**Kick-off memo: tabletop robot that plays chess**

Families and schools ask us for a chess partner that moves real pieces on a real board, so that children look at the game and not at a phone. We will build a robot arm on a small body with a face. It plays one person, sees that person's moves by itself, and shows and speaks its own. We plan 10,000 a year, as a mid-priced product.

Targets:
- Pieces at least 25 mm across, for small fingers. The arm must carry 20 g. The pieces are ours to design.
- Captured pieces stay on the board, where the arm can fetch them for the next game.
- A plain move takes at most 8 s from first motion to release, and the piece lands inside its square.
- Everything, with the arm's sweep in play, fits a 700 x 700 mm area of table. Height is at most 320 mm and mass at most 4.5 kg, board and pieces included.
- The body stands unaided with the arm anywhere over the board. Board and robot part without tools for storage.
- It runs from a 12 V adapter and draws at most 30 W.
- Hands will get in the way. A blocked arm pushes with no more than 10 N. A hand leaning on the arm's end with 15 N must not break it.
- The player can stop the arm with one obvious control, even if the software hangs.
- No cable shows on the arm.

It is used indoors, in dry rooms, on ordinary tables.

We assemble and test in house. Our suppliers cover the usual range for consumer appliances: plastics, rubber, sheet metal, castings, forgings, machined and extruded parts, printed prototypes, finishing, circuit boards and catalogue drive parts.

**Design reasoning**

## Flat pieces keep the lift short

Standing chessmen would have to be carried over each other, so a 60 mm king needs more than 60 mm of lift and a gripper that fits between neighbours. Flat discs avoid both. I take discs 28 mm across and 9 mm high on 36 mm squares. The lift then has 25 mm of stroke, and the cup meets a disc after 14 mm. A carried disc hangs 24 mm above the table and the others reach 19 mm, so 5 mm is free.

A round disc needs no wrist, and its smooth top suits suction. An 8 mm silicone cup, 7.2 mm inside its lip, holds 41 mm² x 0.03 N/mm² = 1.2 N at 30 kPa, against 0.2 N for 20 g.

The squares take 288 mm. A board of 438 x 456 mm leaves margins where 15 captured discs a side stand in staggered rows. The discs' chess figures and the board's squares must be printed on; the model has neither yet.

## An arm that does not carry its own weight

A gantry would put rails round the board, in front of the player. An arm with horizontal joint axes would hold itself up all the time. With an estimated 0.7 kg at 130 mm, 0.2 kg at 470 mm and the load at 575 mm, that is 1.9 N m before it moves. With two upright axes gravity turns neither joint, and no brake is needed.

The links are 322 and 255 mm between axes. The elbow stops 10 degrees short of straight, which gives 575 mm of reach. The farthest parked disc lies 539 mm from the shoulder. Both bars are offset from the elbow's axis and stand at one height, so the arm folds to within 10 degrees of shut. Swung out beside the board, it leaves the camera a clear view.

## Motors in the body

A motor at the elbow would be simpler, but the body would tip over. With the arm straight forward, the tipping edge is the front of the soles, 74 mm before the body's middle. The arm and a 20 g load pull with about 0.128 kg m and the 2.1 kg body holds with 0.155 kg m. A 160 g motor at the elbow adds 0.16 x 0.248 = 0.040 kg m and tips it. Longer feet could carry it, but the shoulder would have 0.16 kg x (0.322 m)² = 0.017 kg m² more to turn, nearly a quarter. So both steppers sit in the torso, and a long belt inside the upper arm drives the elbow.

**Shoulder.** Reaching 90 degrees/s in 0.25 s would take about 0.071 kg m² x 6.3 rad/s² = 0.45 N m, which pushes with more than 10 N within 45 mm of the shoulder. Both joints therefore take 0.5 s to reach speed, and 0.22 N m is enough. A current limit in hardware holds the drive at 0.3 N m. Two belt stages, 16:50 and 30:96, give 10:1 from a 0.32 N m NEMA 17. One stage of 16:96 would move the cup 3 mm per full step; 10:1 makes that 1.8 mm. A single 10:1 stage needs a 160-tooth wheel of 51 mm radius, which hits the chest wall.

**Elbow.** A 0.17 N m stepper drives 16:96 and then 52:52, so 6:1. At most about 0.009 kg m² x 5.2 rad/s² = 0.05 N m turns the forearm, and the current limit allows 0.15 N m. The rest is for friction and for holding the forearm while the shoulder starts. The first wheel rides on the shoulder shaft, so the software must correct the elbow whenever the shoulder turns.

**Lift.** A geared motor of 0.02 N m rated drives a pinion of 4 mm pitch radius: 5 N. Stalled on the full 5 V, the motor would give about 0.075 N m, or 19 N, so a current limit in its bridge's hardware holds it at the rated 5 N. The rack pushes the plunger through a spring with 3 mm of give, which takes up sag and uneven heights.

Hall switches mark home on all three axes. Magnetic sensors behind the steppers notice a blocked arm.

## What carries a leaning hand

15 N at 575 mm is 8.6 N m at the shoulder. Two 6804 bearings with centres 35 mm apart take it as 246 N each, in one die-cast housing on a 3 mm steel plate. At the elbow, 15 N x 255 mm = 3.8 N m meets two 6801 bearings with centres only 10.5 mm apart, so 364 N each. The arm's own weight brings these loads to about 300 and 400 N, against static ratings of about 2.3 and 0.9 kN.

Plastic links alone would creep and sag, so each has a die-cast aluminium frame under a PC-ABS shell. The upper one is a 4 mm floor with a 6 mm rib, and the forearm's is a trough. I estimate up to 2.5 mm of sag at the tip, half of the free height over the discs.

The upper frame is pressed onto the steel shoulder shaft with at least 0.012 mm of interference. I estimate a grip of 2.9 N m, above the drive's 0.3 N m.

## Processes at 10,000 a year

This volume pays for moulds, dies and press tools. Visible shells, board and discs are ABS, and the arm shells tougher PC-ABS. They have drafted walls, and openings lean 3 degrees where mould halves shut on each other. The body's frame is stamped galvanised steel, with most threads tapped in the 3 mm plate or in drawn collars. Shafts are turned from bar, and the seats in the castings are machined after casting. The two 52-tooth drums are cut from toothed aluminium bar. Rack, elbow wheel and compound pulley are moulded acetal. The shoulder wheel is sintered steel, because a cross pin drives it.

Motors, belts, bearings, idlers, pump, valve, camera, display and speaker are bought.

## Eyes, voice and the stop key

Sensors under 64 squares would need a plug between board and robot. A fisheye camera above the screen sees the same without one. It leans 25 degrees down, so the disc tops on rank 1 lie 6 degrees below its axis and those on rank 8 about 36 degrees. The head also holds a 4.3 inch display, the processor and the speaker.

The chest key clears a latch that cuts the 12 V to both stepper drivers and puts the lift's bridge to sleep. The processor has no say in it.

## Hose and leads through the joints

A 3 mm hose, a 2.1 mm bundle of loose cores and the 2 mm lead of the elbow's home switch enter the shoulder shaft from above through an 8 mm bore and leave by a window into the upper arm. Hose and bundle swing through a half-open elbow spindle and follow the forearm's trough. A guard above the elbow belt carries their slack loops.

## Board joint

A tongue on each foot passes under the board's rim and ends in a hook that slopes 40 degrees all round. The board finds its seat from about 2 mm aside and slides off when the robot is lifted. One slot is 2 mm longer, for the error in the hooks' pitch.

## Assembly and service

The upper arm is built complete and slides into a fork in the deck from the front. The two shoulder belts go on, and the base plate with the housing comes up from below. Sliding the deck sets the second belt. Forearm frame, shell and lift follow, then chest, head and rear shell. The elbow cap peels off to reach the screws that hold the forearm.

## Check against the brief

- **Pieces, 25 mm:** met, 28 mm.
- **Payload, 20 g:** met, 1.2 N of hold against 0.2 N.
- **Captured pieces in reach:** met, 539 of 575 mm.
- **Move in 8 s:** two full shoulder swings take 3.3 s, their slow starts and stops add 1.0 s, and three lift strokes of 14 mm take 0.8 s, so about 5 s. The lift's own starts and suction time come on top; to be tested.
- **Inside the square:** 4 mm is free on each side. Half a full step at both joints is 1.6 mm. Belt stretch and calibration are to be tested.
- **Table, 700 x 700 mm:** met, about 600 x 600 mm with the elbow's sweep, without the power plug.
- **Height, 320 mm:** met, 285 mm.
- **Mass, 4.5 kg:** about 4 kg by estimate; to be weighed.
- **Standing unaided:** holds on estimated masses, with little to spare. About 0.5 N pressed on the stretched tip rocks the body forward. To be tested. A light touch on the arm should not rock the body, and this is missed. The feet must reach farther forward under the board, through gaps in its ribs. How far, and how tongues thin enough to pass there stay stiff, is to be worked out; the model doesn't have these longer feet.
- **Board parts without tools:** met.
- **30 W at 12 V:** pump, valve, lift and head take up to 12 W, which leaves 18 W for the steppers and controller. To be tested.
- **10 N push:** met by calculation for a steady push. A shoulder drive of 1.8 N m would push with 10 N at 180 mm from the shoulder and with more closer in. At 0.3 N m it comes to 10 N only at 30 mm, inside the hub of 36 mm radius. The elbow's 0.15 N m comes to 10 N only at 15 mm, inside the barrel of 21 mm radius. Folded to 9.6 degrees, the links act as a toggle, and the tip pushes with at most (0.3 / 0.322 + 0.15 / 0.255) / sin 9.6° = 9.1 N. The lift presses down with 5 N. The first blow of a moving arm isn't in these sums: a full shoulder swing carries 0.09 J, which 10 N needs 9 mm to stop. Its peak has to be worked out, and speed or padding set to suit. The push of all three axes is to be measured, and whether the steppers' reserve covers friction is to be tested.
- **15 N lean:** the forearm frame is estimated below 100 MPa, against a yield of 160. The press seats in the upper arm frame, 6 mm long at the elbow and 12 mm at the shoulder, carry the bending too. Their stress, with the fit's own, and that of the frame at its screw wells must be calculated before release. All are to be tested. A body that nobody holds down tips first.
- **Stop control:** the latch cuts the drives without the processor. The arm then coasts; how far is to be tested. The key is 19 mm wide but white on a white chest, so it isn't obvious: it must get a colour that stands out.
- **No cable on the arm:** met, and no hose either.
- **Mid price:** not costed; parts, tooling and assembly are still to be priced.

design.py (build123d, millimetres) builds the pieces and their assembly, and ends with product, the parts list, where each made piece names the folder of its shop programs. Its other words: bodies: what moves as one, the first standing still; joins: how the copies of a body hold; joints: a tree, each at 0 in the pose drawn; after: joints that move first; holds_by: the pair that keeps a setting, or hand, or load; stops: copies that meet at the end of a range; couples: gears, screws, belts and cables; springs: their two ends; cables: drawn only; order: each copy with the way it comes from, and how far; show: about six seconds of the product at work; yearly: how many are made in a year; spec: the ratings, loads, sizes and flows of such a product; drives: what moves each axis; tools: tool points with their payload; tolerances: datums, sizes and fits that matter, by piece. Part 1 of 4:

FILE: design.py
"""Board-game robot: a two-link arm with a suction tip, a body with a screen, a board and 32 discs."""
import functools
import math

from build123d import *


# Heights count from the table. The body's pieces have their origin under the middle of the torso's seam,
# the links' pieces on their joint's axis with x along the bar.

# ---- Board and discs
BOARD_W, BOARD_D, BOARD_H, BOARD_R, BOARD_EDGE_R = 438, 456, 10, 16, 3
BOARD_WALL, BOARD_RIB, BOARD_RIB_PITCH, DIMPLE_D, DIMPLE_H = 3, 1.8, 56, 6, 0.2
SHEET_T, SHEET_INSET, ADHESIVE_T = 0.3, 4, 0.06
BOARD_TOP = BOARD_H - SHEET_T - ADHESIVE_T
HOOK_SLOT_W, HOOK_SLOT_D, HOOK_Y = 43, 3, 219
HOOK_LEAN, HOOK_FLARE, HOOK_PLAY, LONG_SLOT = 40, 1.5, 0.1, 2
TRAY_NOTCH_Y, TRAY_NOTCH_W, TRAY_NOTCH_D = 100, 6, 2
SQUARE = 36
DISC_D, DISC_H, DISC_R, DISC_WALL = 28, 9, 2, 2.4
BLACK_SQUARES, WHITE_SQUARES = ("b8", "d8", "b3", "h4"), ("f6", "g7", "g6")
PARK_PITCH, PARK_STAGGER, BLACK_PARK, WHITE_PARK = 24.3, 20, (-176, 163), (-145, -187)

# ---- Torso and feet
BODY_Y = 291
DRAFT, RIB_DRAFT = 1, 0.5
SHUT_OFF, INSIDE_R = 3, 1  # lean of an opening's edges where the mould's halves meet, and the round in a shell's corners
TORSO = dict(w=159, z0=24, z1=161, front=51, rear=59, brow=14, edge=6, sill=3)
TORSO_WALL, LIP_H = 2.2, 2.5
SLOT_Z0, SLOT_Z1, SLOT_X, SLOT_R = 88, 129, 2.5, 3
FRONT_LINER, REAR_LINER, SLOT_HOLES = 1.8, 1.2, [(66, SLOT_Z0), (34, SLOT_Z1)]
TORSO_SCREWS, TORSO_BOSS_Y = [(-66, 151), (66, 151), (-64, 46), (64, 46)], -18
DECK_LIP_SCREWS, DECK_LIP_Y = [(-38, 72), (-12, 72)], 53
GRIPS_X, GRIP_T, GRIP_L, GRIP_LEAD = (-50, 0, 50), 2, 3.5, 5
JACK_AT, JACK_HOLE_D = (40, 46), 12
VENT_X, VENT_Z, VENT_W, VENT_H, VENT_PITCH, VENTS = 42, 108, 2, 32, 6, 8
BUTTON_AT, BUTTON_W, BUTTON_PROUD, BUTTON_TRAVEL = (44, 117), 19, 4, 0.3
PINHOLES, PINHOLE_D = [(44, 97), (44, 134)], 1.6
SWITCH_H, BUTTON_WALL, BUTTON_FLANGE_T, BUTTON_BOARD_SCREW = 4.3, 1.6, 1.2, 16
PAD_D, PAD_T, PAD_FITTED = 6, 1.5, 1  # foam between button and switch, which takes up their tolerances
FOOT_X, FOOT_W, FOOT_FRONT, FOOT_REAR, FOOT_R, FOOT_WALL = 63, 45, -61, 58, 5, 2.2
SOLE_T, TONGUE_T, TONGUE_W, HOOK_TOP = 1, 3.5, 40, 9
FOOT_POSTS_Y, FOOT_POST_D, FOOT_WELL_D = (-38, 36), 12.4, 9

# ---- Head
HEAD = dict(w=143, z0=166, z1=256, front=35, rear=22, brow=7, edge=5, sill=4)
HEAD_WALL = 2
NECK_W, NECK_BORE_W, NECK_FRONT, NECK_REAR, NECK_Z, NECK_FLANGE = 112, 109, 24, 13, 155.6, 3
NECK_SCREWS, NECK_TAB_W, NECK_PAD_X, NECK_PAD_W, NECK_CRUSH = [(-49, 152.3), (49, 152.3)], 6.4, 44, 8, 0.04
GLASS_W, GLASS_H, GLASS_R, GLASS_T, SCREEN_Z = 106, 62, 12, 0.8, 211
DISPLAY_W, DISPLAY_H, DISPLAY_T, WINDOW_W, WINDOW_H = 105.5, 67.2, 4, 97, 55  # 4.3 inch module
LENS_Z, LENS_D, BROW_W, BROW_H, BROW_FLANK = 250, 6.5, 18, 10, 45
CAMERA_W, CAMERA_T, LENS_BARREL_D, LENS_BARREL_L, CAMERA_SEAT, CAMERA_TILT = 6.5, 2, 5.6, 2.9, (-32.4, 250.4), 25
HEAD_SCREWS, HEAD_BOSS_Y = [(x, z) for x in (-62, 62) for z in (175, 246)], -11
CPU_SCREWS, CPU_Y = [(x, z) for x in (-58, 58) for z in (191, 231)], -21
SPEAKER_D, SPEAKER_T, GRILLE_PITCH = 36, 5, 4
EAR_X, EAR_FRONT, EAR_W, EAR_L, EAR_H, EAR_LEAN, EAR_R, EAR_BEVEL = 42, -32, 27, 28, 22, 5, 3, 5
HOOD_FRONT, HOOD_W, HOOD_L, HOOD_H, HOOD_LEAN, HOOD_R, HOOD_TOP_R = -16, 38, 28, 29, 10, 13, 7.5
EAR_WALL, EAR_SCREW_Y, EAR_PEG_Y, EAR_PEG_D = 1.8, -12, -23, 3

# ---- Links
SHOULDER = (-35, 0)
UPPER_HEADING, FORE_HEADING = 199, -6
SHOULDER_RANGE, ELBOW_RANGE, STROKE, OVERTRAVEL = (-57, 93), (-137, 23), 25, 3
ARM_Z0, ARM_Z1, ARM_WALL, ARM_EDGE_R = 89, 125, 2, 1.2
HUB_D, HUB_BLEND, BAR_W, ELBOW, BARREL_D, BARREL_BLEND = 72, 30, 22, (322, 10), 42, 60
BARREL_TOP, LUG_Z, LUG_D, LUG_BLEND, LUG_RECESS_D, LUG_RECESS_X = 117, 117.5, 41, 12, 48, 302
ROOT, TIP, ROOT_W, WRIST_W, TIP_D, TIP_BLEND = (22, -26), (254, -26), 23.4, 21.6, 42, 25
NOSE_Z, NOSE_D = 75, 37
CAP_D, CAP_T, CAP_SUNK = 35, 2, 0.5
NOZZLE_D, NOZZLE_CONE_Z, NOZZLE_END_Z, NOZZLE_END_D = 19, 52, 41, 9.6
CUP_Z, CUP_D, CUP_H = 33, 8, 7.5

# ---- Chassis
STEEL_T, BEND_R, TAP_COLLAR_H = 2, 1.6, 1.3
BASE_Z, BASE_T, CHASSIS_W, CHASSIS_FRONT, CHASSIS_REAR = 30, 3, 148, -44, 55
BASE_TOP, BASE_REAR = BASE_Z + BASE_T, CHASSIS_REAR - 2
DECK_Z, DECK_FOOT, DECK_FOOT_Y, DECK_FORK_W, DECK_LIP_X, DECK_LIP_Z = 80, 16, (-30, 28), 33, (-46, -4), 66
DECK_TOP = DECK_Z + STEEL_T
CHASSIS_SCREWS = [(x, y) for x in (-64, 64) for y in (-22, 20)]
CABLE_HOLE, CABLE_HOLE_D = (14.5, 36), 20
GUARD_X, GUARD_Y, GUARD_T, GUARD_HOLE_D, GUARD_POSTS, GUARD_POST_L = (-58, 25), (-44, 54), 1.5, 24, [(20.5, -38), (11, 50.5)], 65
GUARD_Z, HOSE_NOTCH, LEAD_NOTCH = DECK_TOP + GUARD_POST_L, (0, 15.5, -36), (2, 33, 45.5)
BRACKET_X, BRACKET_FOOT_X, BRACKET_W, BRACKET_Z, BRACKET_FOOT = (25, 71), 36, 50, 125, 15
BRACKET_SCREWS_X, BRACKET_SCREWS_Y, TENSION_SLOT = (42, 63), 14.5, 2.4
MOTION_BOARD, MOTION_W, MOTION_D, MOTION_Z, PCB_T = (27.5, 6), 55, 98, 38, 1.6
MOTION_HOLES = [(x, y) for x in (-23.5, 23.5) for y in (-44, 26)]
PUMP_AT, PUMP_D, PUMP_L, PUMP_CLIP_X, PUMP_CLIP_Y = (-56, 42), 24, 46, -17, 24.5
VALVE_AT, VALVE_SCREW_PITCH = (13, 5), 10

# ---- Belt drives, 2GT: 2 mm pitch, 6 mm wide
BELT_PITCH, BELT_W, BELT_T, TOOTH_FACE, FLANGE_T, GROOVE_R, GROOVE_DEPTH = 2, 6, 0.7, 8, 1.2, 0.6, 0.75
MOTOR_TEETH, COUNTER_IN_TEETH, COUNTER_OUT_TEETH, WHEEL_TEETH, DRUM_TEETH = 16, 50, 30, 96, 52
NEMA_W, NEMA_HOLES, NEMA_PILOT, NEMA_SHAFT_D, NEMA_SHAFT_L = 42.3, 31, 22, 5, 22  # NEMA 17
SHOULDER_MOTOR, SHOULDER_MOTOR_L, ELBOW_MOTOR, ELBOW_MOTOR_L, COUNTER = (47, 33.5), 40, (48, -14), 26, (28, -8)
FIRST_BELT_Z, SECOND_BELT_Z, ELBOW_BELT_Z, LONG_BELT_Z = 60, 68, 137.5, 103
PULLEY_HUB, SENSOR_GAP, ANGLE_BOARD_W = 7.2, 6, 38
B6804, B6801, B695 = (20, 32, 7), (12, 21, 5), (5, 13, 4)  # bore, outside, width
HOUSING_TOP, HOUSING_D, HOUSING_PILOT_D, HOUSING_RING_D, HOUSING_RING_H, HOUSING_GATE_X = 72, 40, 38, 43, 4, -21
LOBE_R, LOBE_ANGLES, LOBE_D, LOBE_H, CAST_STOCK = 25, (-10, 115, 245), 8.6, 7, 0.4
BORE_GROOVE_D, BORE_GROOVE_W, BORE_CLIP_T, PRELOAD_GAP = 33.7, 1.3, 1.2, 0.8  # for circlips DIN 472 32
LOWER_BEARING_Z, UPPER_BEARING_Z = BASE_Z, HOUSING_TOP - B6804[2]
STOP_R, STOP_LUG_W, STOP_LUG_END, STOP_BEYOND = 26, 6, 30, 1
STOP_POST_D, BUFFER_BORE, BUFFER_D, BUFFER_H = 7, 6.5, 10, 6
SHOULDER_HOME_R, SHOULDER_HOME_Z = 25.5, 62
HOME_W, HOME_L, HOME_T, HOME_HOLE = 9, 22, 1, 8
PIN_Z, PIN_D, PIN_L, WHEEL_HUB_D, WHEEL_TOP, WHEEL_ROOM_D, WHEEL_FLANGE_T = 79, 4, 28, 29, 82.5, 44, 1.5
SPIGOT_Z, HUB_BOSS_Z, ELBOW_BOSS_Z, DRUM_Z, SLEEVE_TOP = 84, 96, 95, 102, 135
COLLAR_D, CABLE_BORE, WINDOW_WIDE, WINDOW_TOP, CABLE_LINER_BORE, CABLE_LINER_D, CABLE_LINER_L = 14.5, 8, 7, 101.5, 7.3, 8.1, 17
# Interference of the two shafts in aluminium, of bearings in it, and in plastics; play of a bearing on its shaft
SHAFT_PRESS, SPINDLE_PRESS, RING_PRESS, PLASTIC_PRESS, RING_PLAY = 0.04, 0.04, 0.01, 0.09, 0.01
ELBOW_WINDOW, ELBOW_WINDOW_FLOOR = 225, 1
DRUM_SCREW_R, DRUM_SCREW_ANGLES, SLEEVE_NECK_D, SLEEVE_NECK_Z = 13, (10, 130, 250), 30.6, 112
DRUM_PILOT_H, DRUM_PILOT_PLAY, DOWEL_D, DOWEL_L, DOWEL_DEPTH, DOWEL_ANGLE = 1.2, 0.02, 3, 8, 5, 190
DRUM_TOP = LUG_Z + DRUM_PILOT_H
STOP_PIN_L, STOP_PIN_DEPTH, STOP_PIN_ANGLE, STOP_RIB_W, STOP_RIB_R = 12, 7, 287, 4, (8.5, 16)
IDLER_D, IDLER_H, IDLER_Z = 10, 9, 101.5
TENSIONER, TENSIONER_TRAVEL, KEY_HOLE_D, FIXED_IDLERS = (21, -12.5), 6, 6, [(24, 13.2), (297.5, 9)]
FRAME_FLOOR, FRAME_RIB, FRAME_RIB_TOP, FRAME_RIB_END, CAST_DRAFT = 4, 6, 101, 275, 2
BAR_SCREWS_X, HUB_SCREW_R, HUB_SCREW_ANGLES = (62, 126, 190, 254), 27.5, (100, 180, 260)
# The bar's last screw stands aside for the long belt's teeth, and the shell's wall makes room for the flanges of the elbow's idler
LAST_SCREW_Y, IDLER_ROOM_D, IDLER_ROOM_TOP = -0.6, 13.8, IDLER_Z + IDLER_H + 1
ELBOW_HOME_X, ELBOW_HOME_Z = -14, 97

# ---- Forearm and lift
BEAM_TOP, BEAM_Z, BEAM_END_X, BEAM_INSET, BEAM_WALL, BEAM_FLOOR, BEAM_DRAFT, BEAM_GATE_X = 122.8, 104, 168, 2.7, 1.7, 2.5, 1.5, -17.7
CENTRE_HOLE_D, GROOVE_W, GROOVE_Z, LUG_SEAT_Z, LUG_SEAT_D = 19, 7, 119.8, 122.3, 5.6
LUG_HOLE_D, LUG_WAY_W, LUG_WAY_L = 14, 9, 16
FORE_SCREWS_X, NOSE_SCREW, NOSE_SCREW_Z = (50, 105, 160), (14, 0), 103
ROOT_SEAM_X, ROOT_SEAM_ANGLE, BEAM_CHAMFER = 35.5, 245, 0.6
PLUNGER_D, PLUNGER_BORE, PLUNGER_Z0, PLUNGER_Z1 = 4, 1.6, 37, 110.5
BARB_D, BARB_NECK_D, BARB_L = 2.8, 2.3, 3.5  # for silicone hose 3 x 2
LOWER_BUSH_D, UPPER_BUSH_D, BUSH_L, NOZZLE_LIP, GUIDE_TOP, GUIDE_D = 5.6, 7, 3, 1, 57.5, 9.4
STAKE_D, STAKE_T, BUSH_LEAD = 6, 0.6, 0.4
CLIP_GROOVE_D, CLIP_T, SPRING_D, SPRING_WIRE, SPRING_L, SPRING_FREE, EYE_D, EYE_H = 3.2, 0.6, 5.4, 0.35, 12, 16, 7, 8
LOW_CLIP_Z = GUIDE_TOP + STROKE + 0.5
EYE_Z = LOW_CLIP_Z + CLIP_T + SPRING_L
FINGER_Z, RACK_STOP_ANGLE = EYE_Z - SPRING_L + OVERTRAVEL, 142
MODULE, PINION_TEETH, BACKLASH, LIFT_MOTOR_Y, LIFT_MOTOR_Z, LIFT_MOTOR_X, LIFT_SHAFT_L = 0.5, 16, 0.1, -2.2, 96, -9, 5
RACK_X, RACK_BACK, RACK_Z0, RACK_Z1 = (-6.8, -3.8), 4.2, 94, 123
GAP_RUN_OUT, PINION_HOOD_BACK, MOUTH_LEAD, MOUTH_LEAD_H = 0.5, 0.4, 0.7, 1.2  # room and lead-in for the side play of rack and plunger
RACK_PITCH_Y = LIFT_MOTOR_Y + MODULE * PINION_TEETH / 2
CRADLE_SCREWS, NOZZLE_FLANGE_Z, NOZZLE_FLANGE_T = [(-2, -12.8), (-2, 12.8)], 82, 1.5
LIFT_MAGNET_X, LIFT_HOME = 5.2, (6.9, 0, 108)

# Thread-forming screws: pilot hole, boss, clearance hole, room for the head
ST22, ST29, ST35 = (1.75, 5, 2.4, 4.6), (2.3, 6, 3.2, 6), (2.8, 7.2, 3.8, 7.2)
UP = (Align.CENTER, Align.CENTER, Align.MIN)
CUT = Mode.SUBTRACT


# ---------------------------------------------------------------- sketches and features
def polar(r, angle, about=(0, 0)):
    return (about[0] + r * math.cos(math.radians(angle)), about[1] + r * math.sin(math.radians(angle)))


def heading(a, b):
    return math.degrees(math.atan2(b[1] - a[1], b[0] - a[0]))


def shifted(points, by):
    return [(x + by[0], y + by[1]) for x, y in points]


def circles(points, d):
    with BuildSketch(mode=Mode.PRIVATE) as s:
        with Locations(*points):
            Circle(d / 2)
    return s.sketch


def panel(x0, x1, y0, y1, r=0):
    with BuildSketch(mode=Mode.PRIVATE) as s:
        with Locations(((x0 + x1) / 2, (y0 + y1) / 2)):
            RectangleRounded(abs(x1 - x0), abs(y1 - y0), r) if r else Rectangle(abs(x1 - x0), abs(y1 - y0))
    return s.sketch


def centred(at, w, h, r=0):
    return panel(at[0] - w / 2, at[0] + w / 2, at[1] - h / 2, at[1] + h / 2, r)


def slots(points, d, travel, angle=0):
    with BuildSketch(mode=Mode.PRIVATE) as s:
        with Locations(*points):
            SlotCenterToCenter(travel, d, rotation=angle)
    return s.sketch


def strip(a, b, w):
    with BuildSketch(mode=Mode.PRIVATE) as s:
        with Locations(((a[0] + b[0]) / 2, (a[1] + b[1]) / 2)):
            Rectangle(math.dist(a, b), w, rotation=heading(a, b))
    return s.sketch


def hexagon(across):
    with BuildSketch(mode=Mode.PRIVATE) as s:
        RegularPolygon(across / 2, 6, major_radius=False)
    return s.sketch


def rounded(corners):
    """A polygon from corners (x, y) or (x, y, radius), counter-clockwise."""
    with BuildSketch(mode=Mode.PRIVATE) as s:
        Polygon(*[c[:2] for c in corners], align=None)
        for c in corners:
            if c[2:]:
                fillet(s.vertices().sort_by_distance((c[0], c[1], 0))[0], c[2])
    return s.sketch


def drafted(sketch, a, b, draft, on):
    solids = []
    for face in sketch.faces():
        face = face if face.normal_at().Z > 0 else -face
        solid = Solid.extrude_taper(face, (0, 0, abs(b - a)), draft) if draft else Solid.extrude(face, (0, 0, abs(b - a)))
        solids.append(on.offset(a).location * (solid if b > a else solid.mirror(Plane.XY)))
    return solids


def along_z(sketch, z0, z1, draft=0, mode=Mode.ADD):
    """Extrudes a sketch in x and y from z0 to z1; its sides lean in by the draft on the way."""
    add(drafted(sketch, z0, z1, draft, Plane.XY), mode=mode)


def along_y(sketch, y0, y1, draft=0, mode=Mode.ADD):
    """The same for a sketch in x and z."""
    add(drafted(sketch, -y0, -y1, draft, Plane.XZ), mode=mode)


def along_x(sketch, x0, x1, draft=0, mode=Mode.ADD):
    """The same for a sketch in y and z."""
    add(drafted(sketch, x0, x1, draft, Plane.YZ), mode=mode)


def turned(profile, at=(0, 0), mode=Mode.ADD):
    """Revolves a profile of (diameter, z) about the upright through a point."""
    with BuildSketch(Plane.XZ, mode=Mode.PRIVATE) as s:
        Polygon(*[(d / 2, z) for d, z in profile], align=None)
    add(Pos(*at) * Solid.revolve(s.sketch.face(), 360, Axis.Z), mode=mode)


def pilots(along, points, screw, mouth, floor):
    """Cored holes for thread-forming screws."""
    along(circles(points, screw[0]), mouth, floor, RIB_DRAFT, CUT)


def blind_hole(at, face, inward, *steps):
    """Each step is (diameter, depth), and the last ends in the drill's point."""
    profile, above = [(0, 0)], 0
    for d, depth in steps:
        profile, above = profile + [(d, above), (d, depth)], depth
    turned([(d, face + inward * depth) for d, depth in profile + [(0, above + 0.3 * steps[-1][0])]], at, CUT)


def grown(size, length, draft):
    """What a size across two drafted faces has become over a length."""
    return size + 2 * abs(length) * math.tan(math.radians(draft))


def tip_d(teeth):
    return teeth * BELT_PITCH / math.pi - 0.5


def toothed(teeth):
    """The section of a 2GT pulley."""
    with BuildSketch(mode=Mode.PRIVATE) as s:
        Circle(tip_d(teeth) / 2)
        with PolarLocations(tip_d(teeth) / 2 - GROOVE_DEPTH + GROOVE_R, teeth):
            Circle(GROOVE_R, mode=CUT)
    return s.sketch


def nema_holes(at):
    return shifted([(x * NEMA_HOLES / 2, y * NEMA_HOLES / 2) for x, y in ((1, 1), (-1, -1), (1, -1), (-1, 1))], at)


FOOT_POSTS = [(x, y) for x in (-FOOT_X, FOOT_X) for y in FOOT_POSTS_Y]
HOUSING_SCREWS = [polar(LOBE_R, a) for a in LOBE_ANGLES]
DRUM_SCREWS = [polar(DRUM_SCREW_R, a) for a in DRUM_SCREW_ANGLES]
DOWEL, STOP_PIN = polar(DRUM_SCREW_R, DOWEL_ANGLE), polar(DRUM_SCREW_R, STOP_PIN_ANGLE)
FRAME_SCREWS = [(x, 0) for x in BAR_SCREWS_X[:-1]] + [(BAR_SCREWS_X[-1], LAST_SCREW_Y)] + [polar(HUB_SCREW_R, a) for a in HUB_SCREW_ANGLES]
FORE_SCREWS = [(x, TIP[1]) for x in FORE_SCREWS_X]
BRACKET_SCREWS = [(x, ELBOW_MOTOR[1] + s * BRACKET_SCREWS_Y) for x in BRACKET_SCREWS_X for s in (-1, 1)]
VALVE_SCREWS = shifted([(0, -VALVE_SCREW_PITCH / 2), (0, VALVE_SCREW_PITCH / 2)], VALVE_AT)
BUTTON_SCREWS = shifted([(-BUTTON_BOARD_SCREW, 0), (BUTTON_BOARD_SCREW, 0)], BUTTON_AT)
BUTTON_BOARD_Y = -TORSO["front"] + TORSO_WALL + BUTTON_FLANGE_T + SWITCH_H
# In the middle of the shoulder's range, the home magnet lies over its sensor and the stop lug points to the rear.
SHOULDER_MAGNET_ANGLE = -UPPER_HEADING - sum(SHOULDER_RANGE) / 2
SHOULDER_MAGNET, STOP_LUG_ANGLE = polar(SHOULDER_HOME_R, SHOULDER_MAGNET_ANGLE), SHOULDER_MAGNET_ANGLE + 90
STOP_ANGLE = (SHOULDER_RANGE[1] - SHOULDER_RANGE[0]) / 2 + STOP_BEYOND + math.degrees(math.asin((STOP_LUG_W + BUFFER_D) / 2 / STOP_R))
BUFFERS = [polar(STOP_R, 90 + a, SHOULDER) for a in (STOP_ANGLE, -STOP_ANGLE)]
STOP_RIB_ANGLES = [FORE_HEADING - UPPER_HEADING + STOP_PIN_ANGLE + end + s * (STOP_BEYOND + math.degrees(math.asin((STOP_RIB_W + DOWEL_D) / 2 / DRUM_SCREW_R)))
                   for end, s in zip(ELBOW_RANGE, (-1, 1))]
HOOK_SLOTS = [(x, HOOK_Y) for x in (-FOOT_X, FOOT_X)]


# ---------------------------------------------------------------- board, discs, feet
def board_outline(inset):
    return centred((0, 0), BOARD_W - 2 * inset, BOARD_D - 2 * inset, BOARD_R - inset)


def slot_mouth(at, longer=0, inset=0):
    """A hook's slot where it is widest, on the board's underside."""
    more = grown(0, HOOK_FLARE, HOOK_LEAN) - 2 * inset
    return centred(at, HOOK_SLOT_W + longer + more, HOOK_SLOT_D + more, 1 + more / 2)


def tongue_gaps(mode=Mode.ADD):
    """Where the tongues of the feet pass under the board's rim."""
    for x, _ in HOOK_SLOTS:
        along_z(centred((x, BOARD_D / 2), FOOT_W, 10), 0, SOLE_T + TONGUE_T + 0.5, SHUT_OFF, mode)


@functools.cache
def board_moulding():
    under = BOARD_TOP - BOARD_WALL
    with BuildPart(mode=Mode.PRIVATE) as p:
        along_z(board_outline(0), 0, BOARD_TOP, DRAFT)
        fillet(p.edges().group_by(Axis.Z)[-1], BOARD_EDGE_R)
        along_z(board_outline(BOARD_WALL), 0, under, DRAFT, CUT)
        # ribs, which stand on the table
        for k in range(-3, 4):
            along_z(centred((k * BOARD_RIB_PITCH, -8), BOARD_RIB, BOARD_D - 24), under, 0, DRAFT)
            along_z(centred((0, k * BOARD_RIB_PITCH), BOARD_W - BOARD_WALL, BOARD_RIB), under, 0, DRAFT)
        # the slots flare downward; one is longer under the sheet, and takes up the error in the hooks' pitch
        for (x, y), longer in zip(HOOK_SLOTS, (0, LONG_SLOT)):
            along_z(centred((x, y), HOOK_SLOT_W + longer, HOOK_SLOT_D, 1), under, BOARD_H, mode=CUT)
            along_z(slot_mouth((x, y), longer), under, under + HOOK_FLARE + 0.1, HOOK_LEAN, CUT)
        tongue_gaps(CUT)
        for x in (-BOARD_W / 2, BOARD_W / 2):
            for y in (-TRAY_NOTCH_Y, TRAY_NOTCH_Y):
                along_z(centred((x, y), 2 * TRAY_NOTCH_D, TRAY_NOTCH_W, 0.5), BOARD_H, under + 0.8, 3, CUT)
    return p.part


def make_board():
    with BuildPart() as p:
        add(board_moulding())
        # a drill's point sinks the stub of the sprue, over the crossing of two ribs, so that the sheet lies flat
        blind_hole((0, 0), BOARD_TOP, -1, (DIMPLE_D, DIMPLE_H))
    return p.part


def make_playing_sheet():
    with BuildPart() as p:
        along_z(board_outline(SHEET_INSET), 0, SHEET_T)
        for at in HOOK_SLOTS:
            along_z(slots([at], HOOK_SLOT_D, HOOK_SLOT_W - HOOK_SLOT_D + 1), 0, SHEET_T, mode=CUT)
    return p.part


def make_disc():
    with BuildPart() as p:
        along_z(circles([(0, 0)], DISC_D), 1, DISC_H, DRAFT)
        fillet(p.edges().group_by(Axis.Z)[-1], DISC_R)
        along_z(circles([(0, 0)], DISC_D), 1, 0, 35)
        along_z(circles([(0, 0)], DISC_D - 2 * DISC_WALL), 0, DISC_H - DISC_WALL, 2, CUT)
        fillet(p.edges().filter_by_position(Axis.Z, DISC_H - DISC_WALL - 0.01, DISC_H - DISC_WALL + 0.01), 1)
    return p.part


def foot_body(inset):
    with BuildPart(mode=Mode.PRIVATE) as p:
        along_z(panel(inset - FOOT_W / 2, FOOT_W / 2 - inset, FOOT_FRONT + inset, FOOT_REAR - inset, FOOT_R + 1 - inset), SOLE_T, TORSO["z0"] - inset, DRAFT)
        fillet(p.edges().group_by(Axis.Z)[-1], FOOT_R - inset)
    return p.part


def make_foot():
    top, under, hook_y, posts = TORSO["z0"], BOARD_TOP - BOARD_WALL, HOOK_Y - BODY_Y, [(0, y) for y in FOOT_POSTS_Y]
    with BuildPart() as p:
        add(foot_body(0))
        add(foot_body(FOOT_WALL), mode=CUT)
        # the tongue passes under the board's rim; its hook slopes all round, so that it steers the slot home and sheds a board that is lifted
        along_z(centred((0, (hook_y + FOOT_FRONT) / 2), TONGUE_W, FOOT_FRONT - hook_y + 2), SOLE_T, SOLE_T + TONGUE_T, DRAFT)
        along_z(slot_mouth((0, hook_y), inset=HOOK_PLAY - grown(0, under - SOLE_T, DRAFT) / 2), SOLE_T, under, DRAFT)
        along_z(slot_mouth((0, hook_y), inset=HOOK_PLAY), under, HOOK_TOP, HOOK_LEAN)
        along_z(centred((0, hook_y), TONGUE_W, 1.6, 0.5), SOLE_T, under - 0.6, DRAFT, CUT)
        # posts carry the base plate
        along_z(circles(posts, FOOT_POST_D), top - 1, BASE_Z, DRAFT)
        along_z(circles(posts, FOOT_POST_D + 0.6), top - 1, SOLE_T, RIB_DRAFT)
        along_z(centred((0, 4), FOOT_W - 3, 1.4), top - 3, SOLE_T, RIB_DRAFT)
        along_z(centred((0, 4), FOOT_W - 8, 1.4), top - 1, top - 3)
        along_z(circles(posts, FOOT_WELL_D), SOLE_T, BASE_Z - 2.5, RIB_DRAFT, CUT)
        along_z(circles(posts, 3.4), BASE_Z - 2.5, BASE_Z, mode=CUT)
    return p.part


SOLE_Y = (HOOK_Y - BODY_Y - 2, FOOT_REAR - 0.5)
SOLE_HOLES = [([(0, y) for y in FOOT_POSTS_Y], FOOT_WELL_D)]


def make_sole():
    with BuildPart() as p:
        along_z(panel(-FOOT_W / 2 + 1, FOOT_W / 2 - 1, *SOLE_Y, FOOT_R), 0, SOLE_T)
        pierce(SOLE_HOLES, 0, SOLE_T)
    return p.part


# ---------------------------------------------------------------- torso and head
def half_body(size, side, inset=0, past=0):
    """The front (side -1) or rear half of a rounded box, drafted from the seam at y = 0. Inset gives the room in it, which may run past the seam."""
    depth = size["front" if side < 0 else "rear"] - inset
    w, h = (grown(v - 2 * inset, past, DRAFT) for v in (size["w"], size["z1"] - size["z0"]))
    with BuildPart(mode=Mode.PRIVATE) as p:
        along_y(centred((0, (size["z0"] + size["z1"]) / 2), w, h), -side * past, side * depth, DRAFT)
        end = p.faces().sort_by(Axis.Y)[0 if side < 0 else -1]
        fillet(end.edges().sort_by(Axis.Z)[-1], size["brow"] - inset)
        flanks = [e for e in p.edges() if abs(e.center().X) > w / 2 - 3 and e.center().Z > size["z0"] + 5 and side * e.center().Y > 1]
        fillet(flanks, size["edge"] - inset)
        sole = p.faces().sort_by(Axis.Z)[0]
        fillet([e for e in sole.edges() if side * e.center().Y > 1], size["sill"] - inset)
    return p.part


def seam_outline(size, inset, gap):
    x, z0, z1 = size["w"] / 2 - inset, size["z0"] + inset, size["z1"] - inset
    low, high = size["sill"] - inset, size["edge"] - inset
    with BuildSketch(mode=Mode.PRIVATE) as s:
        add(rounded([(-x, z0, low), (x, z0, low), (x, z1, high), (-x, z1, high)]))
        if gap:
            add(gap, mode=CUT)
    return s.sketch


def half_shell(size, wall, side, room=None, gap=None):
    """The rear half has a lip, the front half the rebate for it; both leave out the gap."""
    add(half_body(size, side))
    if side > 0:
        along_y(seam_outline(size, wall / 2 + 0.05, gap), 0, -LIP_H, DRAFT)
    else:
        along_y(seam_outline(size, wall / 2 - 0.05, gap), 0, -LIP_H - 0.2, DRAFT, CUT)
    add(room or half_body(size, side, wall, LIP_H + 1), mode=CUT)


def screw_wells(points, y_mouth, y_floor, screw, travel=0):
    """Deep wells for screws that come from the rear; with a travel they are slots."""
    section = lambda d: slots(points, d, travel) if travel else circles(points, d)
    along_y(section(grown(screw[3], y_mouth - y_floor, RIB_DRAFT)), y_mouth, y_floor + 2, RIB_DRAFT, CUT)
    along_y(section(screw[2]), y_floor + 2, y_floor, mode=CUT)


def plate_grips(wall, edge):
    """Notched ribs take the base plate's front or rear edge, and a rib on each side wall steers it."""
    side = math.copysign(1, wall)
    mouth = edge - side * GRIP_L
    for x in GRIPS_X:
        along_y(panel(x - GRIP_T / 2, x + GRIP_T / 2, TORSO["z0"], BASE_TOP + 3), wall, mouth, RIB_DRAFT)
    along_y(centred((0, BASE_Z + BASE_T / 2), CHASSIS_W, grown(BASE_T, GRIP_L, GRIP_LEAD)), mouth, edge + side * 0.2, GRIP_LEAD, CUT)
    for s in (-1, 1):
        along_y(panel(s * (CHASSIS_W / 2 - 0.05), s * TORSO["w"] / 2, BASE_Z + 0.5, BASE_TOP - 0.5), wall, edge - side * 10, RIB_DRAFT)


def slot_outline(y, more=0):
    """The arm's slot in x and z, as wide as it is at y in the front shell."""
    more += grown(0, y, RIB_DRAFT) / 2
    return panel(-TORSO["w"], SLOT_X + more, SLOT_Z0 - more, SLOT_Z1 + more, SLOT_R + more)


def torso_shell(side, wall_y, liner):
    """Half of the torso with the liner of the arm's slot, which joins the walls in a round. Lip and rebate stop short of it."""
    past = LIP_H + 1
    with BuildPart(mode=Mode.PRIVATE) as room:
        add(half_body(TORSO, side, TORSO_WALL, past))
        along_y(slot_outline(wall_y, liner), wall_y, -side * past, RIB_DRAFT, CUT)
        fillet([e for e in room.edges(Select.NEW) if side * e.center().Y > 0], INSIDE_R)
    half_shell(TORSO, TORSO_WALL, side, room.part, slot_outline(0, FRONT_LINER + INSIDE_R + 0.5 + side * 0.2))


def rear_slot():
    """The arm's slot ends on the rear wall, in a round."""
    with BuildPart(mode=Mode.PRIVATE) as p:
        along_y(slot_outline(LIP_H), -LIP_H, TORSO["rear"] - TORSO_WALL, RIB_DRAFT)
        fillet(p.faces().sort_by(Axis.Y)[-1].edges(), INSIDE_R)
    return p.part


def torso_windows(side, mode=Mode.ADD):
    """For the neck and the posts of the feet. They widen toward the seam, under the neck's flange and over the feet."""
    neck_y, post_y = (-NECK_FRONT, FOOT_POSTS_Y[0]) if side < 0 else (NECK_REAR, FOOT_POSTS_Y[1])
    posts = [((x, TORSO["z0"]), FOOT_POST_D + 0.2, post_y + side * FOOT_POST_D / 2) for x in (-FOOT_X, FOOT_X)]
    for at, w, y in [((0, TORSO["z1"]), NECK_W + 0.1, neck_y), *posts]:
        along_y(centred(at, grown(w, y, SHUT_OFF), grown(7, y, SHUT_OFF)), 0, y + side * 0.2, SHUT_OFF, mode)


def torso_openings():
    """What both torso shells leave free at the seam: the windows, and holes for the shoulder and its stops."""
    for d, z in SLOT_HOLES:
        along_z(circles([SHOULDER], d), z - 4, z + 4, mode=CUT)
    for side in (-1, 1):
        torso_windows(side, CUT)


def make_torso_front():
    face = -TORSO["front"]
    with BuildPart() as p:
        torso_shell(-1, face, FRONT_LINER)
        with BuildPart():
            plate_grips(face, CHASSIS_FRONT)
            # bosses for the neck's tabs, each tied to the roof
            along_y(circles(NECK_SCREWS, ST29[1] + 0.6), face, -NECK_FRONT, RIB_DRAFT)
            for x, z in NECK_SCREWS:
                along_y(panel(x - 0.8, x + 0.8, z, TORSO["z1"]), face, -NECK_FRONT - NECK_FLANGE - 1, RIB_DRAFT)
            along_y(circles(TORSO_SCREWS, grown(ST35[1], face - TORSO_BOSS_Y, RIB_DRAFT)), face, TORSO_BOSS_Y, RIB_DRAFT)
            along_y(circles(BUTTON_SCREWS, ST22[1]), face, BUTTON_BOARD_Y, RIB_DRAFT)
            add(half_body(TORSO, -1, TORSO_WALL - 0.4), mode=Mode.INTERSECT)
        along_y(slot_outline(face), face, 0, RIB_DRAFT, CUT)
        torso_openings()
        pilots(along_y, TORSO_SCREWS, ST35, TORSO_BOSS_Y, face + 5)
        pilots(along_y, NECK_SCREWS, ST29, -NECK_FRONT, face + 4)
        pilots(along_y, BUTTON_SCREWS, ST22, BUTTON_BOARD_Y, face + TORSO_WALL - 0.4)
        along_y(centred(BUTTON_AT, BUTTON_W + 0.5, BUTTON_W + 0.5, 2.7), face, face + TORSO_WALL, mode=CUT)
        along_y(circles(PINHOLES, PINHOLE_D), face, face + TORSO_WALL, mode=CUT)
    return p.part


def make_torso_rear():
    back = TORSO["rear"]
    well_d = grown(ST35[3], back - TORSO_BOSS_Y, RIB_DRAFT) + 3.2
    with BuildPart() as p:
        torso_shell(1, back, REAR_LINER)
        with BuildPart():
            plate_grips(back, BASE_REAR)
            along_y(circles(TORSO_SCREWS, well_d), back, 0, RIB_DRAFT)
            along_y(slots(DECK_LIP_SCREWS, ST29[3] + 4, TENSION_SLOT), back, DECK_LIP_Y, DRAFT)
            add(half_body(TORSO, 1, TORSO_WALL - 0.4), mode=Mode.INTERSECT)
        along_y(circles(TORSO_SCREWS, well_d - grown(0, back, RIB_DRAFT)), 0, TORSO_BOSS_Y, RIB_DRAFT)
        add(rear_slot(), mode=CUT)
        torso_openings()
        screw_wells(TORSO_SCREWS, back, TORSO_BOSS_Y, ST35)
        screw_wells(DECK_LIP_SCREWS, back, DECK_LIP_Y, ST29, TENSION_SLOT)
        along_y(circles([JACK_AT], JACK_HOLE_D), back, back - TORSO_WALL, mode=CUT)
        vents = [(VENT_X + VENT_PITCH * (k - (VENTS - 1) / 2), VENT_Z) for k in range(VENTS)]
        along_y(slots(vents, VENT_W, VENT_H, 90), back, back - TORSO_WALL, mode=CUT)
        along_y(slots([(x - VENT_X - 14, JACK_AT[1]) for x, _ in vents], VENT_W, VENT_H / 2, 90), back, back - TORSO_WALL, mode=CUT)
    return p.part


def make_button():
    """Its origin is on the torso's inner face; z points out of the chest."""
    top = TORSO_WALL + BUTTON_PROUD
    with BuildPart() as p:
        along_z(centred((0, 0), BUTTON_W, BUTTON_W, 2.5), 0, top, DRAFT)
        fillet(p.edges().group_by(Axis.Z)[-1], 1.2)
        along_z(centred((0, 0), BUTTON_W + 3, BUTTON_W + 3, 3), -BUTTON_FLANGE_T, 0)
        with BuildPart(mode=CUT) as room:
            along_z(centred((0, 0), BUTTON_W - 2 * BUTTON_WALL, BUTTON_W - 2 * BUTTON_WALL, 1.2), -BUTTON_FLANGE_T, top - BUTTON_WALL, DRAFT)
            fillet(room.edges().group_by(Axis.Z)[-1], BUTTON_WALL / 2)
        for w, h in ((6, 1.2), (1.2, 6)):
            along_z(centred((0, 0), w, h), top - BUTTON_WALL, PAD_FITTED - BUTTON_FLANGE_T, RIB_DRAFT)
    return p.part


def neck_bore(side, low, mode=Mode.ADD):
    """It narrows away from the seam."""
    end = side * ((NECK_FRONT if side < 0 else NECK_REAR) - HEAD_WALL)
    along_y(panel(-NECK_BORE_W / 2, NECK_BORE_W / 2, low, HEAD["z0"] + 5), -side * LIP_H, end, SHUT_OFF, mode)


def neck(side):
    """Half of the hollow neck, whose flanges take the torso's roof between them."""
    y = side * (NECK_FRONT if side < 0 else NECK_REAR)
    along_y(panel(-NECK_W / 2, NECK_W / 2, NECK_Z, HEAD["z0"] + 0.85), 0, y, RIB_DRAFT)
    along_y(panel(-NECK_W / 2 - NECK_FLANGE, NECK_W / 2 + NECK_FLANGE, NECK_Z, TORSO["z1"] - TORSO_WALL - 0.4), 0, y + side * NECK_FLANGE, RIB_DRAFT)
    along_y(panel(-NECK_W / 2 - NECK_FLANGE, NECK_W / 2 + NECK_FLANGE, TORSO["z1"] + 0.2, TORSO["z1"] + HEAD_WALL), 0, y + side * NECK_FLANGE, RIB_DRAFT)
    # at each corner, two tapered pads pinch the roof's edge
    roof = TORSO["z1"] - grown(0, y, DRAFT) / 2
    for x in (-NECK_PAD_X, NECK_PAD_X):
        for z0, z1 in ((roof - NECK_CRUSH, TORSO["z1"] + HEAD_WALL / 2), (NECK_Z + 0.6, roof - TORSO_WALL + NECK_CRUSH)):
            along_y(panel(x - NECK_PAD_W / 2, x + NECK_PAD_W / 2, z0, z1), y, y + side * (NECK_FLANGE - 0.5), 3)
    neck_bore(side, NECK_Z - 2, CUT)


def brow(inset):
    """The raised corner that holds the camera; its flanks slope into the head's round edge."""
    top, flank = HEAD["z1"] - inset - grown(0, 20, DRAFT) / 2, math.tan(math.radians(BROW_FLANK))
    low, half = HEAD["z1"] - BROW_H, BROW_W / 2 - inset * math.tan(math.radians(BROW_FLANK / 2))
    foot = half + (top - low) / flank
    with BuildPart(mode=Mode.PRIVATE) as p:
        along_y(rounded([(-foot, low), (foot, low), (half, top, 3), (-half, top, 3)]), -20, inset - HEAD["front"], DRAFT)
        if not inset:
            fillet([e for e in p.faces().sort_by(Axis.Y)[0].edges() if e.center().Z > low + 1], 1.2)
    return p.part


CAMERA = Pos(0, *CAMERA_SEAT) * Rot(90 + CAMERA_TILT, 0, 0)
EAR_HOLES = [[(x, y) for x in (-EAR_X, EAR_X)] for y in (EAR_SCREW_Y, EAR_PEG_Y)]


def make_head_front():
    face, inner = -HEAD["front"], HEAD_WALL - HEAD["front"]
    with BuildPart() as p:
        add(brow(0))
        half_shell(HEAD, HEAD_WALL, -1)
        add(brow(HEAD_WALL), mode=CUT)
        neck(-1)
        # two tabs, by which the head is screwed to the chest
        for x, z in NECK_SCREWS:
            along_y(panel(x - NECK_TAB_W / 2, x + NECK_TAB_W / 2, z - NECK_TAB_W / 2, NECK_Z + 1), HEAD_WALL - NECK_FRONT, -NECK_FRONT)
        along_y(circles(NECK_SCREWS, ST29[2]), HEAD_WALL - NECK_FRONT, -NECK_FRONT, mode=CUT)
        with BuildPart():
            along_y(circles(HEAD_SCREWS, ST29[1] + 0.4), face, HEAD_BOSS_Y, RIB_DRAFT)
            along_y(circles(CPU_SCREWS, ST29[1] + 0.2), face, CPU_Y, RIB_DRAFT)
            # ribs locate display and camera
            along_y(centred((0, LENS_Z + 0.5), CAMERA_W + 1, 10), face, inner + 2, RIB_DRAFT)
            for s in (-1, 1):
                along_y(centred((s * (DISPLAY_W / 2 + 0.8), SCREEN_Z), 1.2, 24), face, inner + 3, RIB_DRAFT)
                along_y(centred((s * (CAMERA_W / 2 + 0.7), LENS_Z + 1), 1.2, 8), face, inner + 3, RIB_DRAFT)
                for x in (-30, 30):
                    along_y(centred((x, SCREEN_Z + s * (DISPLAY_H / 2 + 0.8)), 16, 1.2), face, inner + 3, RIB_DRAFT)
            add(half_body(HEAD, -1, HEAD_WALL - 0.4) + brow(HEAD_WALL - 0.4), mode=Mode.INTERSECT)
        pilots(along_y, HEAD_SCREWS, ST29, HEAD_BOSS_Y, inner + 1)
        pilots(along_y, CPU_SCREWS, ST29, CPU_Y, inner)
        along_y(centred((0, SCREEN_Z), GLASS_W + 0.3, GLASS_H + 0.3, GLASS_R), face, face + GLASS_T, mode=CUT)
        along_y(centred((0, SCREEN_Z), WINDOW_W, WINDOW_H, GLASS_R - 4), face, inner, mode=CUT)
        # the camera's seat leans toward the board, and a groove in the roof leads to it
        pocket = CAMERA_W + 0.2
        add(CAMERA * Solid.extrude(centred((0, 0), pocket, pocket).face(), (0, 0, -CAMERA_T - 0.1)), mode=CUT)
        _, y, z = (CAMERA * Pos(0, pocket / 2, -CAMERA_T - 0.1)).position
        along_y(centred((0, z - 2), grown(pocket, y, RIB_DRAFT), grown(4, y, RIB_DRAFT)), 0, y, RIB_DRAFT, CUT)
        along_y(circles([(0, LENS_Z)], LENS_D), face, inner + 3, mode=CUT)
        for points, d in zip(EAR_HOLES, (ST29[2], EAR_PEG_D + 0.2)):
            along_z(circles(points, d), HEAD["z1"] - 4, HEAD["z1"], mode=CUT)
    return p.part


def make_head_rear():
    back, inner = HEAD["rear"], HEAD["rear"] - HEAD_WALL
    well_d = grown(ST29[3], back - HEAD_BOSS_Y, RIB_DRAFT) + 3
    with BuildPart() as p:
        half_shell(HEAD, HEAD_WALL, 1)
        neck(1)
        along_y(circles(HEAD_SCREWS, well_d), inner + 0.3, HEAD_BOSS_Y, RIB_DRAFT)
        screw_wells(HEAD_SCREWS, back, HEAD_BOSS_Y, ST29)
        # seat and grille of the speaker
        along_y(circles([(0, SCREEN_Z)], SPEAKER_D + 3), inner, inner - 3, DRAFT)
        along_y(circles([(0, SCREEN_Z)], SPEAKER_D + 0.3), inner - 3, inner, mode=CUT)
        for k in range(-3, 4):
            along_y(slots([(k * GRILLE_PITCH, SCREEN_Z)], 1.6, 2 * math.sqrt(14**2 - (k * GRILLE_PITCH) ** 2), 90), back, inner, mode=CUT)
    return p.part


def ear_body(inset):
    """A box with a bevelled brow, which runs into a round hood in a small blend."""
    with BuildPart(mode=Mode.PRIVATE) as p:
        with BuildPart() as box:
            along_z(panel(inset - EAR_W / 2, EAR_W / 2 - inset, EAR_FRONT + inset, EAR_FRONT + EAR_L - inset), 0, EAR_H - inset, EAR_LEAN)
            chamfer(box.edges().group_by(Axis.Z)[-1].sort_by(Axis.Y)[0], EAR_BEVEL - 0.6 * inset)
            fillet([e for e in box.edges() if e.center().Z > 1], EAR_R - inset)
        with BuildPart() as hood:
            sections = [(z, inset + grown(0, z, HOOD_LEAN) / 2) for z in (0, HOOD_H - inset)]
            loft([Pos(0, 0, z) * centred((0, HOOD_FRONT + HOOD_L / 2), HOOD_W - 2 * less, HOOD_L - 2 * less, HOOD_R - less) for z, less in sections], ruled=True)
            fillet(hood.edges().group_by(Axis.Z)[-1], HOOD_TOP_R - inset)
        if not inset:
            fillet([e for e in p.edges(Select.NEW) if e.center().Z > 1], INSIDE_R)
    return p.part


def make_ear():
    with BuildPart() as p:
        add(ear_body(0))
        add(ear_body(EAR_WALL), mode=CUT)
        # screw boss and peg
        with BuildPart():
            along_z(circles([(0, EAR_SCREW_Y)], ST29[1] + 0.4), HOOD_H, 0, RIB_DRAFT)
            along_z(circles([(0, EAR_PEG_Y)], EAR_PEG_D + 0.4), EAR_H, 0, RIB_DRAFT)
            add(ear_body(EAR_WALL - 0.4), mode=Mode.INTERSECT)
        along_z(circles([(0, EAR_PEG_Y)], EAR_PEG_D), 0, -3, 3)
        pilots(along_z, [(0, EAR_SCREW_Y)], ST29, 0, EAR_H - 3)
    return p.part


# ---------------------------------------------------------------- chassis, all of it
def folded(corners, r=BEND_R):
    """The section of bent sheet, from the corners of its middle line."""
    with BuildSketch(mode=Mode.PRIVATE) as s:
        with BuildLine():
            FilletPolyline(*corners, radius=r + STEEL_T / 2)
            offset(amount=STEEL_T / 2, kind=Kind.INTERSECTION)
        make_face()
        for end, before in ((corners[0], corners[1]), (corners[-1], corners[-2])):
            add(strip(end, polar(STEEL_T, heading(before, end), end), STEEL_T + 0.2), mode=CUT)
    return s.sketch


# Punched holes: (points, diameter) or (points, width, travel, angle).
BASE_STANDOFFS, STANDOFF_D = shifted(MOTION_HOLES, MOTION_BOARD), 4.2
# The deck slides in the base plate's slots, which tensions the second shoulder belt.
BASE_HOLES = [([(PUMP_CLIP_X, PUMP_CLIP_Y)], 3.4), ([SHOULDER], HOUSING_PILOT_D + 0.1), (BASE_STANDOFFS, STANDOFF_D), (shifted(HOUSING_SCREWS, SHOULDER), 4.5), (CHASSIS_SCREWS, 3.4, TENSION_SLOT, 0)]
DECK_HOLES = [([CABLE_HOLE], CABLE_HOLE_D), (BRACKET_SCREWS + GUARD_POSTS, 3.4), (VALVE_SCREWS, 2.4), (BUFFERS, 4.1), ([COUNTER], B695[0] + 0.1),
              ([SHOULDER_MOTOR], NEMA_PILOT + 0.4, TENSION_SLOT, 90), (nema_holes(SHOULDER_MOTOR), 3.4, TENSION_SLOT, 90)]

GUARD_HOLES = [([SHOULDER], GUARD_HOLE_D), (GUARD_POSTS, 3.4)]
BRACKET_HOLES = [(nema_holes(ELBOW_MOTOR), 3.4, TENSION_SLOT, 0)]
FORK_W, FORK_END_X = NEMA_PILOT + 0.4, ELBOW_MOTOR[0] + TENSION_SLOT / 2
CORNER_R, PUNCH_R, RELIEF = 3, 1, 3
FOOT_GAP_H = STEEL_T + BEND_R + RELIEF


def pierce(holes, z0, z1):
    for points, d, *slot in holes:
        along_z(slots(points, d, *slot) if slot else circles(points, d), z0, z1, mode=CUT)


def tapped_collars(along, points, face, side):
    """M3 holes with a collar drawn out of the sheet, on the side away from its outer face."""
    end = face + side * (STEEL_T + TAP_COLLAR_H)
    along(circles(points, 3 + STEEL_T), face, end)
    along(circles(points, 3), face, end, mode=CUT)


def round_corners(part):
    """The corners of a blank: its straight edges that run through the sheet."""
    fillet([e for e in part.edges().filter_by(GeomType.LINE) if abs(e.length - STEEL_T) < 0.01], PUNCH_R)


def make_base_plate():
    with BuildPart() as p:
        along_z(panel(-CHASSIS_W / 2, CHASSIS_W / 2, CHASSIS_FRONT, BASE_REAR, CORNER_R), BASE_Z, BASE_TOP)
        pierce(BASE_HOLES + [(FOOT_POSTS, 3)], BASE_Z, BASE_TOP)
    return p.part


DECK_RELIEF_Y = DECK_LIP_Y - STEEL_T - BEND_R - RELIEF


def make_deck():
    x, toe, low, high = (CHASSIS_W - STEEL_T) / 2, CHASSIS_W / 2 - DECK_FOOT, BASE_TOP + STEEL_T / 2, DECK_Z + STEEL_T / 2
    lip_y = DECK_LIP_Y - STEEL_T / 2
    with BuildPart() as p:
        along_y(folded([(-toe, low), (-x, low), (-x, high), (x, high), (x, low), (toe, low)]), CHASSIS_FRONT, CHASSIS_REAR)
        for y0, y1 in zip((CHASSIS_FRONT, CHASSIS_REAR), DECK_FOOT_Y):
            along_z(panel(-CHASSIS_W, CHASSIS_W, y0, y1), BASE_TOP, BASE_TOP + FOOT_GAP_H, mode=CUT)
        along_z(panel(DECK_LIP_X[0] - RELIEF, DECK_LIP_X[1] + RELIEF, DECK_RELIEF_Y, CHASSIS_REAR), DECK_Z, DECK_TOP, mode=CUT)
        along_x(folded([(DECK_RELIEF_Y, high), (lip_y, high), (lip_y, DECK_LIP_Z)]), *DECK_LIP_X)
        round_corners(p)
        # the shoulder's hub comes in along a fork
        pierce(DECK_HOLES + [([(SHOULDER[0], SHOULDER[1] + CHASSIS_FRONT / 2)], DECK_FORK_W, -CHASSIS_FRONT, 90)], DECK_Z, DECK_TOP)
        tapped_collars(along_z, CHASSIS_SCREWS, BASE_TOP, 1)
        tapped_collars(along_y, DECK_LIP_SCREWS, DECK_LIP_Y, -1)
    return p.part


def make_motor_bracket():
    y, half, toe = ELBOW_MOTOR[1], (BRACKET_W - STEEL_T) / 2, BRACKET_W / 2 - BRACKET_FOOT
    low, high = DECK_TOP + STEEL_T / 2, BRACKET_Z + STEEL_T / 2
    with BuildPart() as p:
        along_x(folded([(y - toe, low), (y - half, low), (y - half, high), (y + half, high), (y + half, low), (y + toe, low)]), *BRACKET_X)
        along_x(panel(y - BRACKET_W, y + BRACKET_W, DECK_TOP, DECK_TOP + FOOT_GAP_H), BRACKET_X[0], BRACKET_FOOT_X, mode=CUT)
        round_corners(p)
        # the motor slides in along the fork, which also sets the belt's tension
        pierce(BRACKET_HOLES + [([(FORK_END_X - NEMA_W / 2, y)], FORK_W, NEMA_W, 0)], BRACKET_Z, BRACKET_Z + STEEL_T)
        tapped_collars(along_z, BRACKET_SCREWS, DECK_TOP, 1)
    return p.part


def guard_corners():
    (left, right), (front, rear), (hose_x0, hose_x1, hose_y), (lead_x, lead_y0, lead_y1) = GUARD_X, GUARD_Y, HOSE_NOTCH, LEAD_NOTCH
    return [(x, y, 2) for x, y in ((left, front), (hose_x0, front), (hose_x0, hose_y), (hose_x1, hose_y), (hose_x1, front), (right, front),
                                   (right, lead_y0), (lead_x, lead_y0), (lead_x, lead_y1), (right, lead_y1), (right, rear), (left, rear))]


def make_belt_guard():
    """A shelf over the elbow's wheel and belt. Hose and leads lie on it in slack loops, and go down through its notches."""
    with BuildPart() as p:
        along_z(rounded(guard_corners()), GUARD_Z, GUARD_Z + GUARD_T)
        pierce(GUARD_HOLES, GUARD_Z, GUARD_Z + GUARD_T)
    return p.part


HOME_PILLAR, HOME_TAP_DEPTH = (SHOULDER_HOME_R, HOME_HOLE), 5
# The upper bearing stands on a circlip; the lower one is pushed away from the other circlip by a wave washer.
BORE_CLIPS_Z = (LOWER_BEARING_Z + B6804[2] + PRELOAD_GAP, UPPER_BEARING_Z - BORE_CLIP_T)
BORE_GROOVES = [(BORE_CLIPS_Z[0] + BORE_CLIP_T - BORE_GROOVE_W, BORE_CLIPS_Z[0] + BORE_CLIP_T), (BORE_CLIPS_Z[1], BORE_CLIPS_Z[1] + BORE_GROOVE_W)]
HOUSING_WAIST = (BASE_Z + HOUSING_TOP) / 2


@functools.cache
def housing_casting():
    """The tower for both shoulder bearings, as it leaves the die."""
    face, mouth = BASE_TOP - CAST_STOCK, B6804[1] - 0.7
    with BuildSketch(mode=Mode.PRIVATE) as ring:
        Circle(HOUSING_RING_D / 2)
        add(panel(-HOUSING_RING_D, HOUSING_GATE_X, -HOUSING_RING_D, HOUSING_RING_D), mode=CUT)
    with BuildPart(mode=Mode.PRIVATE) as p:
        along_z(ring.sketch, face, BASE_TOP + HOUSING_RING_H, CAST_DRAFT)
        along_z(circles([(0, 0)], HOUSING_D), face, HOUSING_TOP, DRAFT)
        along_z(circles([(0, 0)], HOUSING_PILOT_D + 2 * CAST_STOCK + 0.2), face, BASE_Z, CAST_DRAFT)
        for at in HOUSING_SCREWS:
            along_z(strip(polar(mouth / 2 + 1, heading((0, 0), at)), at, LOBE_D - 2), face, BASE_TOP + LOBE_H - 1, CAST_DRAFT)
        along_z(circles(HOUSING_SCREWS, LOBE_D), face, BASE_TOP + LOBE_H, CAST_DRAFT)
        # a pillar for the home sensor
        along_z(strip(polar(mouth / 2 + 1, heading((0, 0), HOME_PILLAR)), HOME_PILLAR, 3), face, SHOULDER_HOME_Z - 1, DRAFT)
        along_z(circles([HOME_PILLAR], 5.6), face, SHOULDER_HOME_Z, DRAFT)
        along_z(circles(HOUSING_SCREWS, 3.1), face, BASE_TOP + LOBE_H, CAST_DRAFT, CUT)
        along_z(circles([(0, 0)], mouth), BASE_Z, HOUSING_WAIST, DRAFT, CUT)
        along_z(circles([(0, 0)], mouth), HOUSING_TOP, HOUSING_WAIST, DRAFT, CUT)
        along_z(circles([(0, 0)], B6804[1] + 1), HOUSING_TOP, HOUSING_TOP - 2, 30, CUT)
    return p.part


HOUSING_FOOT = [(HOUSING_PILOT_D - 1, BASE_Z), (HOUSING_PILOT_D, BASE_Z + 0.5), (HOUSING_PILOT_D, BASE_TOP), (2 * LOBE_R + LOBE_D + 2, BASE_TOP)]
HOUSING_BORE = [(B6804[1] + 1, BASE_Z), (B6804[1], BASE_Z + 0.5), (B6804[1], HOUSING_TOP)]


def make_shoulder_housing():
    """Bore, pilot and foot are turned in one chucking, so the two bearings are in line and square to the base plate."""
    with BuildPart() as p:
        add(housing_casting())
        turned([*HOUSING_FOOT, (HOUSING_FOOT[-1][0], BASE_Z)], mode=CUT)
        turned([(0, BASE_Z), *HOUSING_BORE, (0, HOUSING_TOP)], mode=CUT)
        for z0, z1 in BORE_GROOVES:
            pierce([([(0, 0)], BORE_GROOVE_D)], z0, z1)
        pierce([(HOUSING_SCREWS, 4)], BASE_TOP, BASE_TOP + LOBE_H)
        blind_hole(HOME_PILLAR, SHOULDER_HOME_Z, -1, (2, HOME_TAP_DEPTH), (1.6, HOME_TAP_DEPTH + 1))
    return p.part


# ---------------------------------------------------------------- shoulder drive, all of it
def hollow_stub(z0, top):
    """Outside of the end that carries two 6801 bearings, from its collar at z0 to the circlip (DIN 471) above top."""
    d = B6801[0] - RING_PLAY
    return [(COLLAR_D, z0), (COLLAR_D, DRUM_Z), (d, DRUM_Z), (d, top + 0.5), (11.5, top + 0.5), (11.5, top + 1.6), (d, top + 1.6), (d, top + 2.2), (d - 0.6, top + 2.5)]


def cable_bore(floor, top):
    return [(CABLE_BORE + 2.4, top + 2.5), (CABLE_BORE, top + 1.3), (CABLE_BORE, floor), (0, floor - CABLE_BORE / 2 * math.tan(math.radians(20)))]


SHAFT_END_Z, SHAFT_D = LOWER_BEARING_Z - 2.7, B6804[0] - RING_PLAY
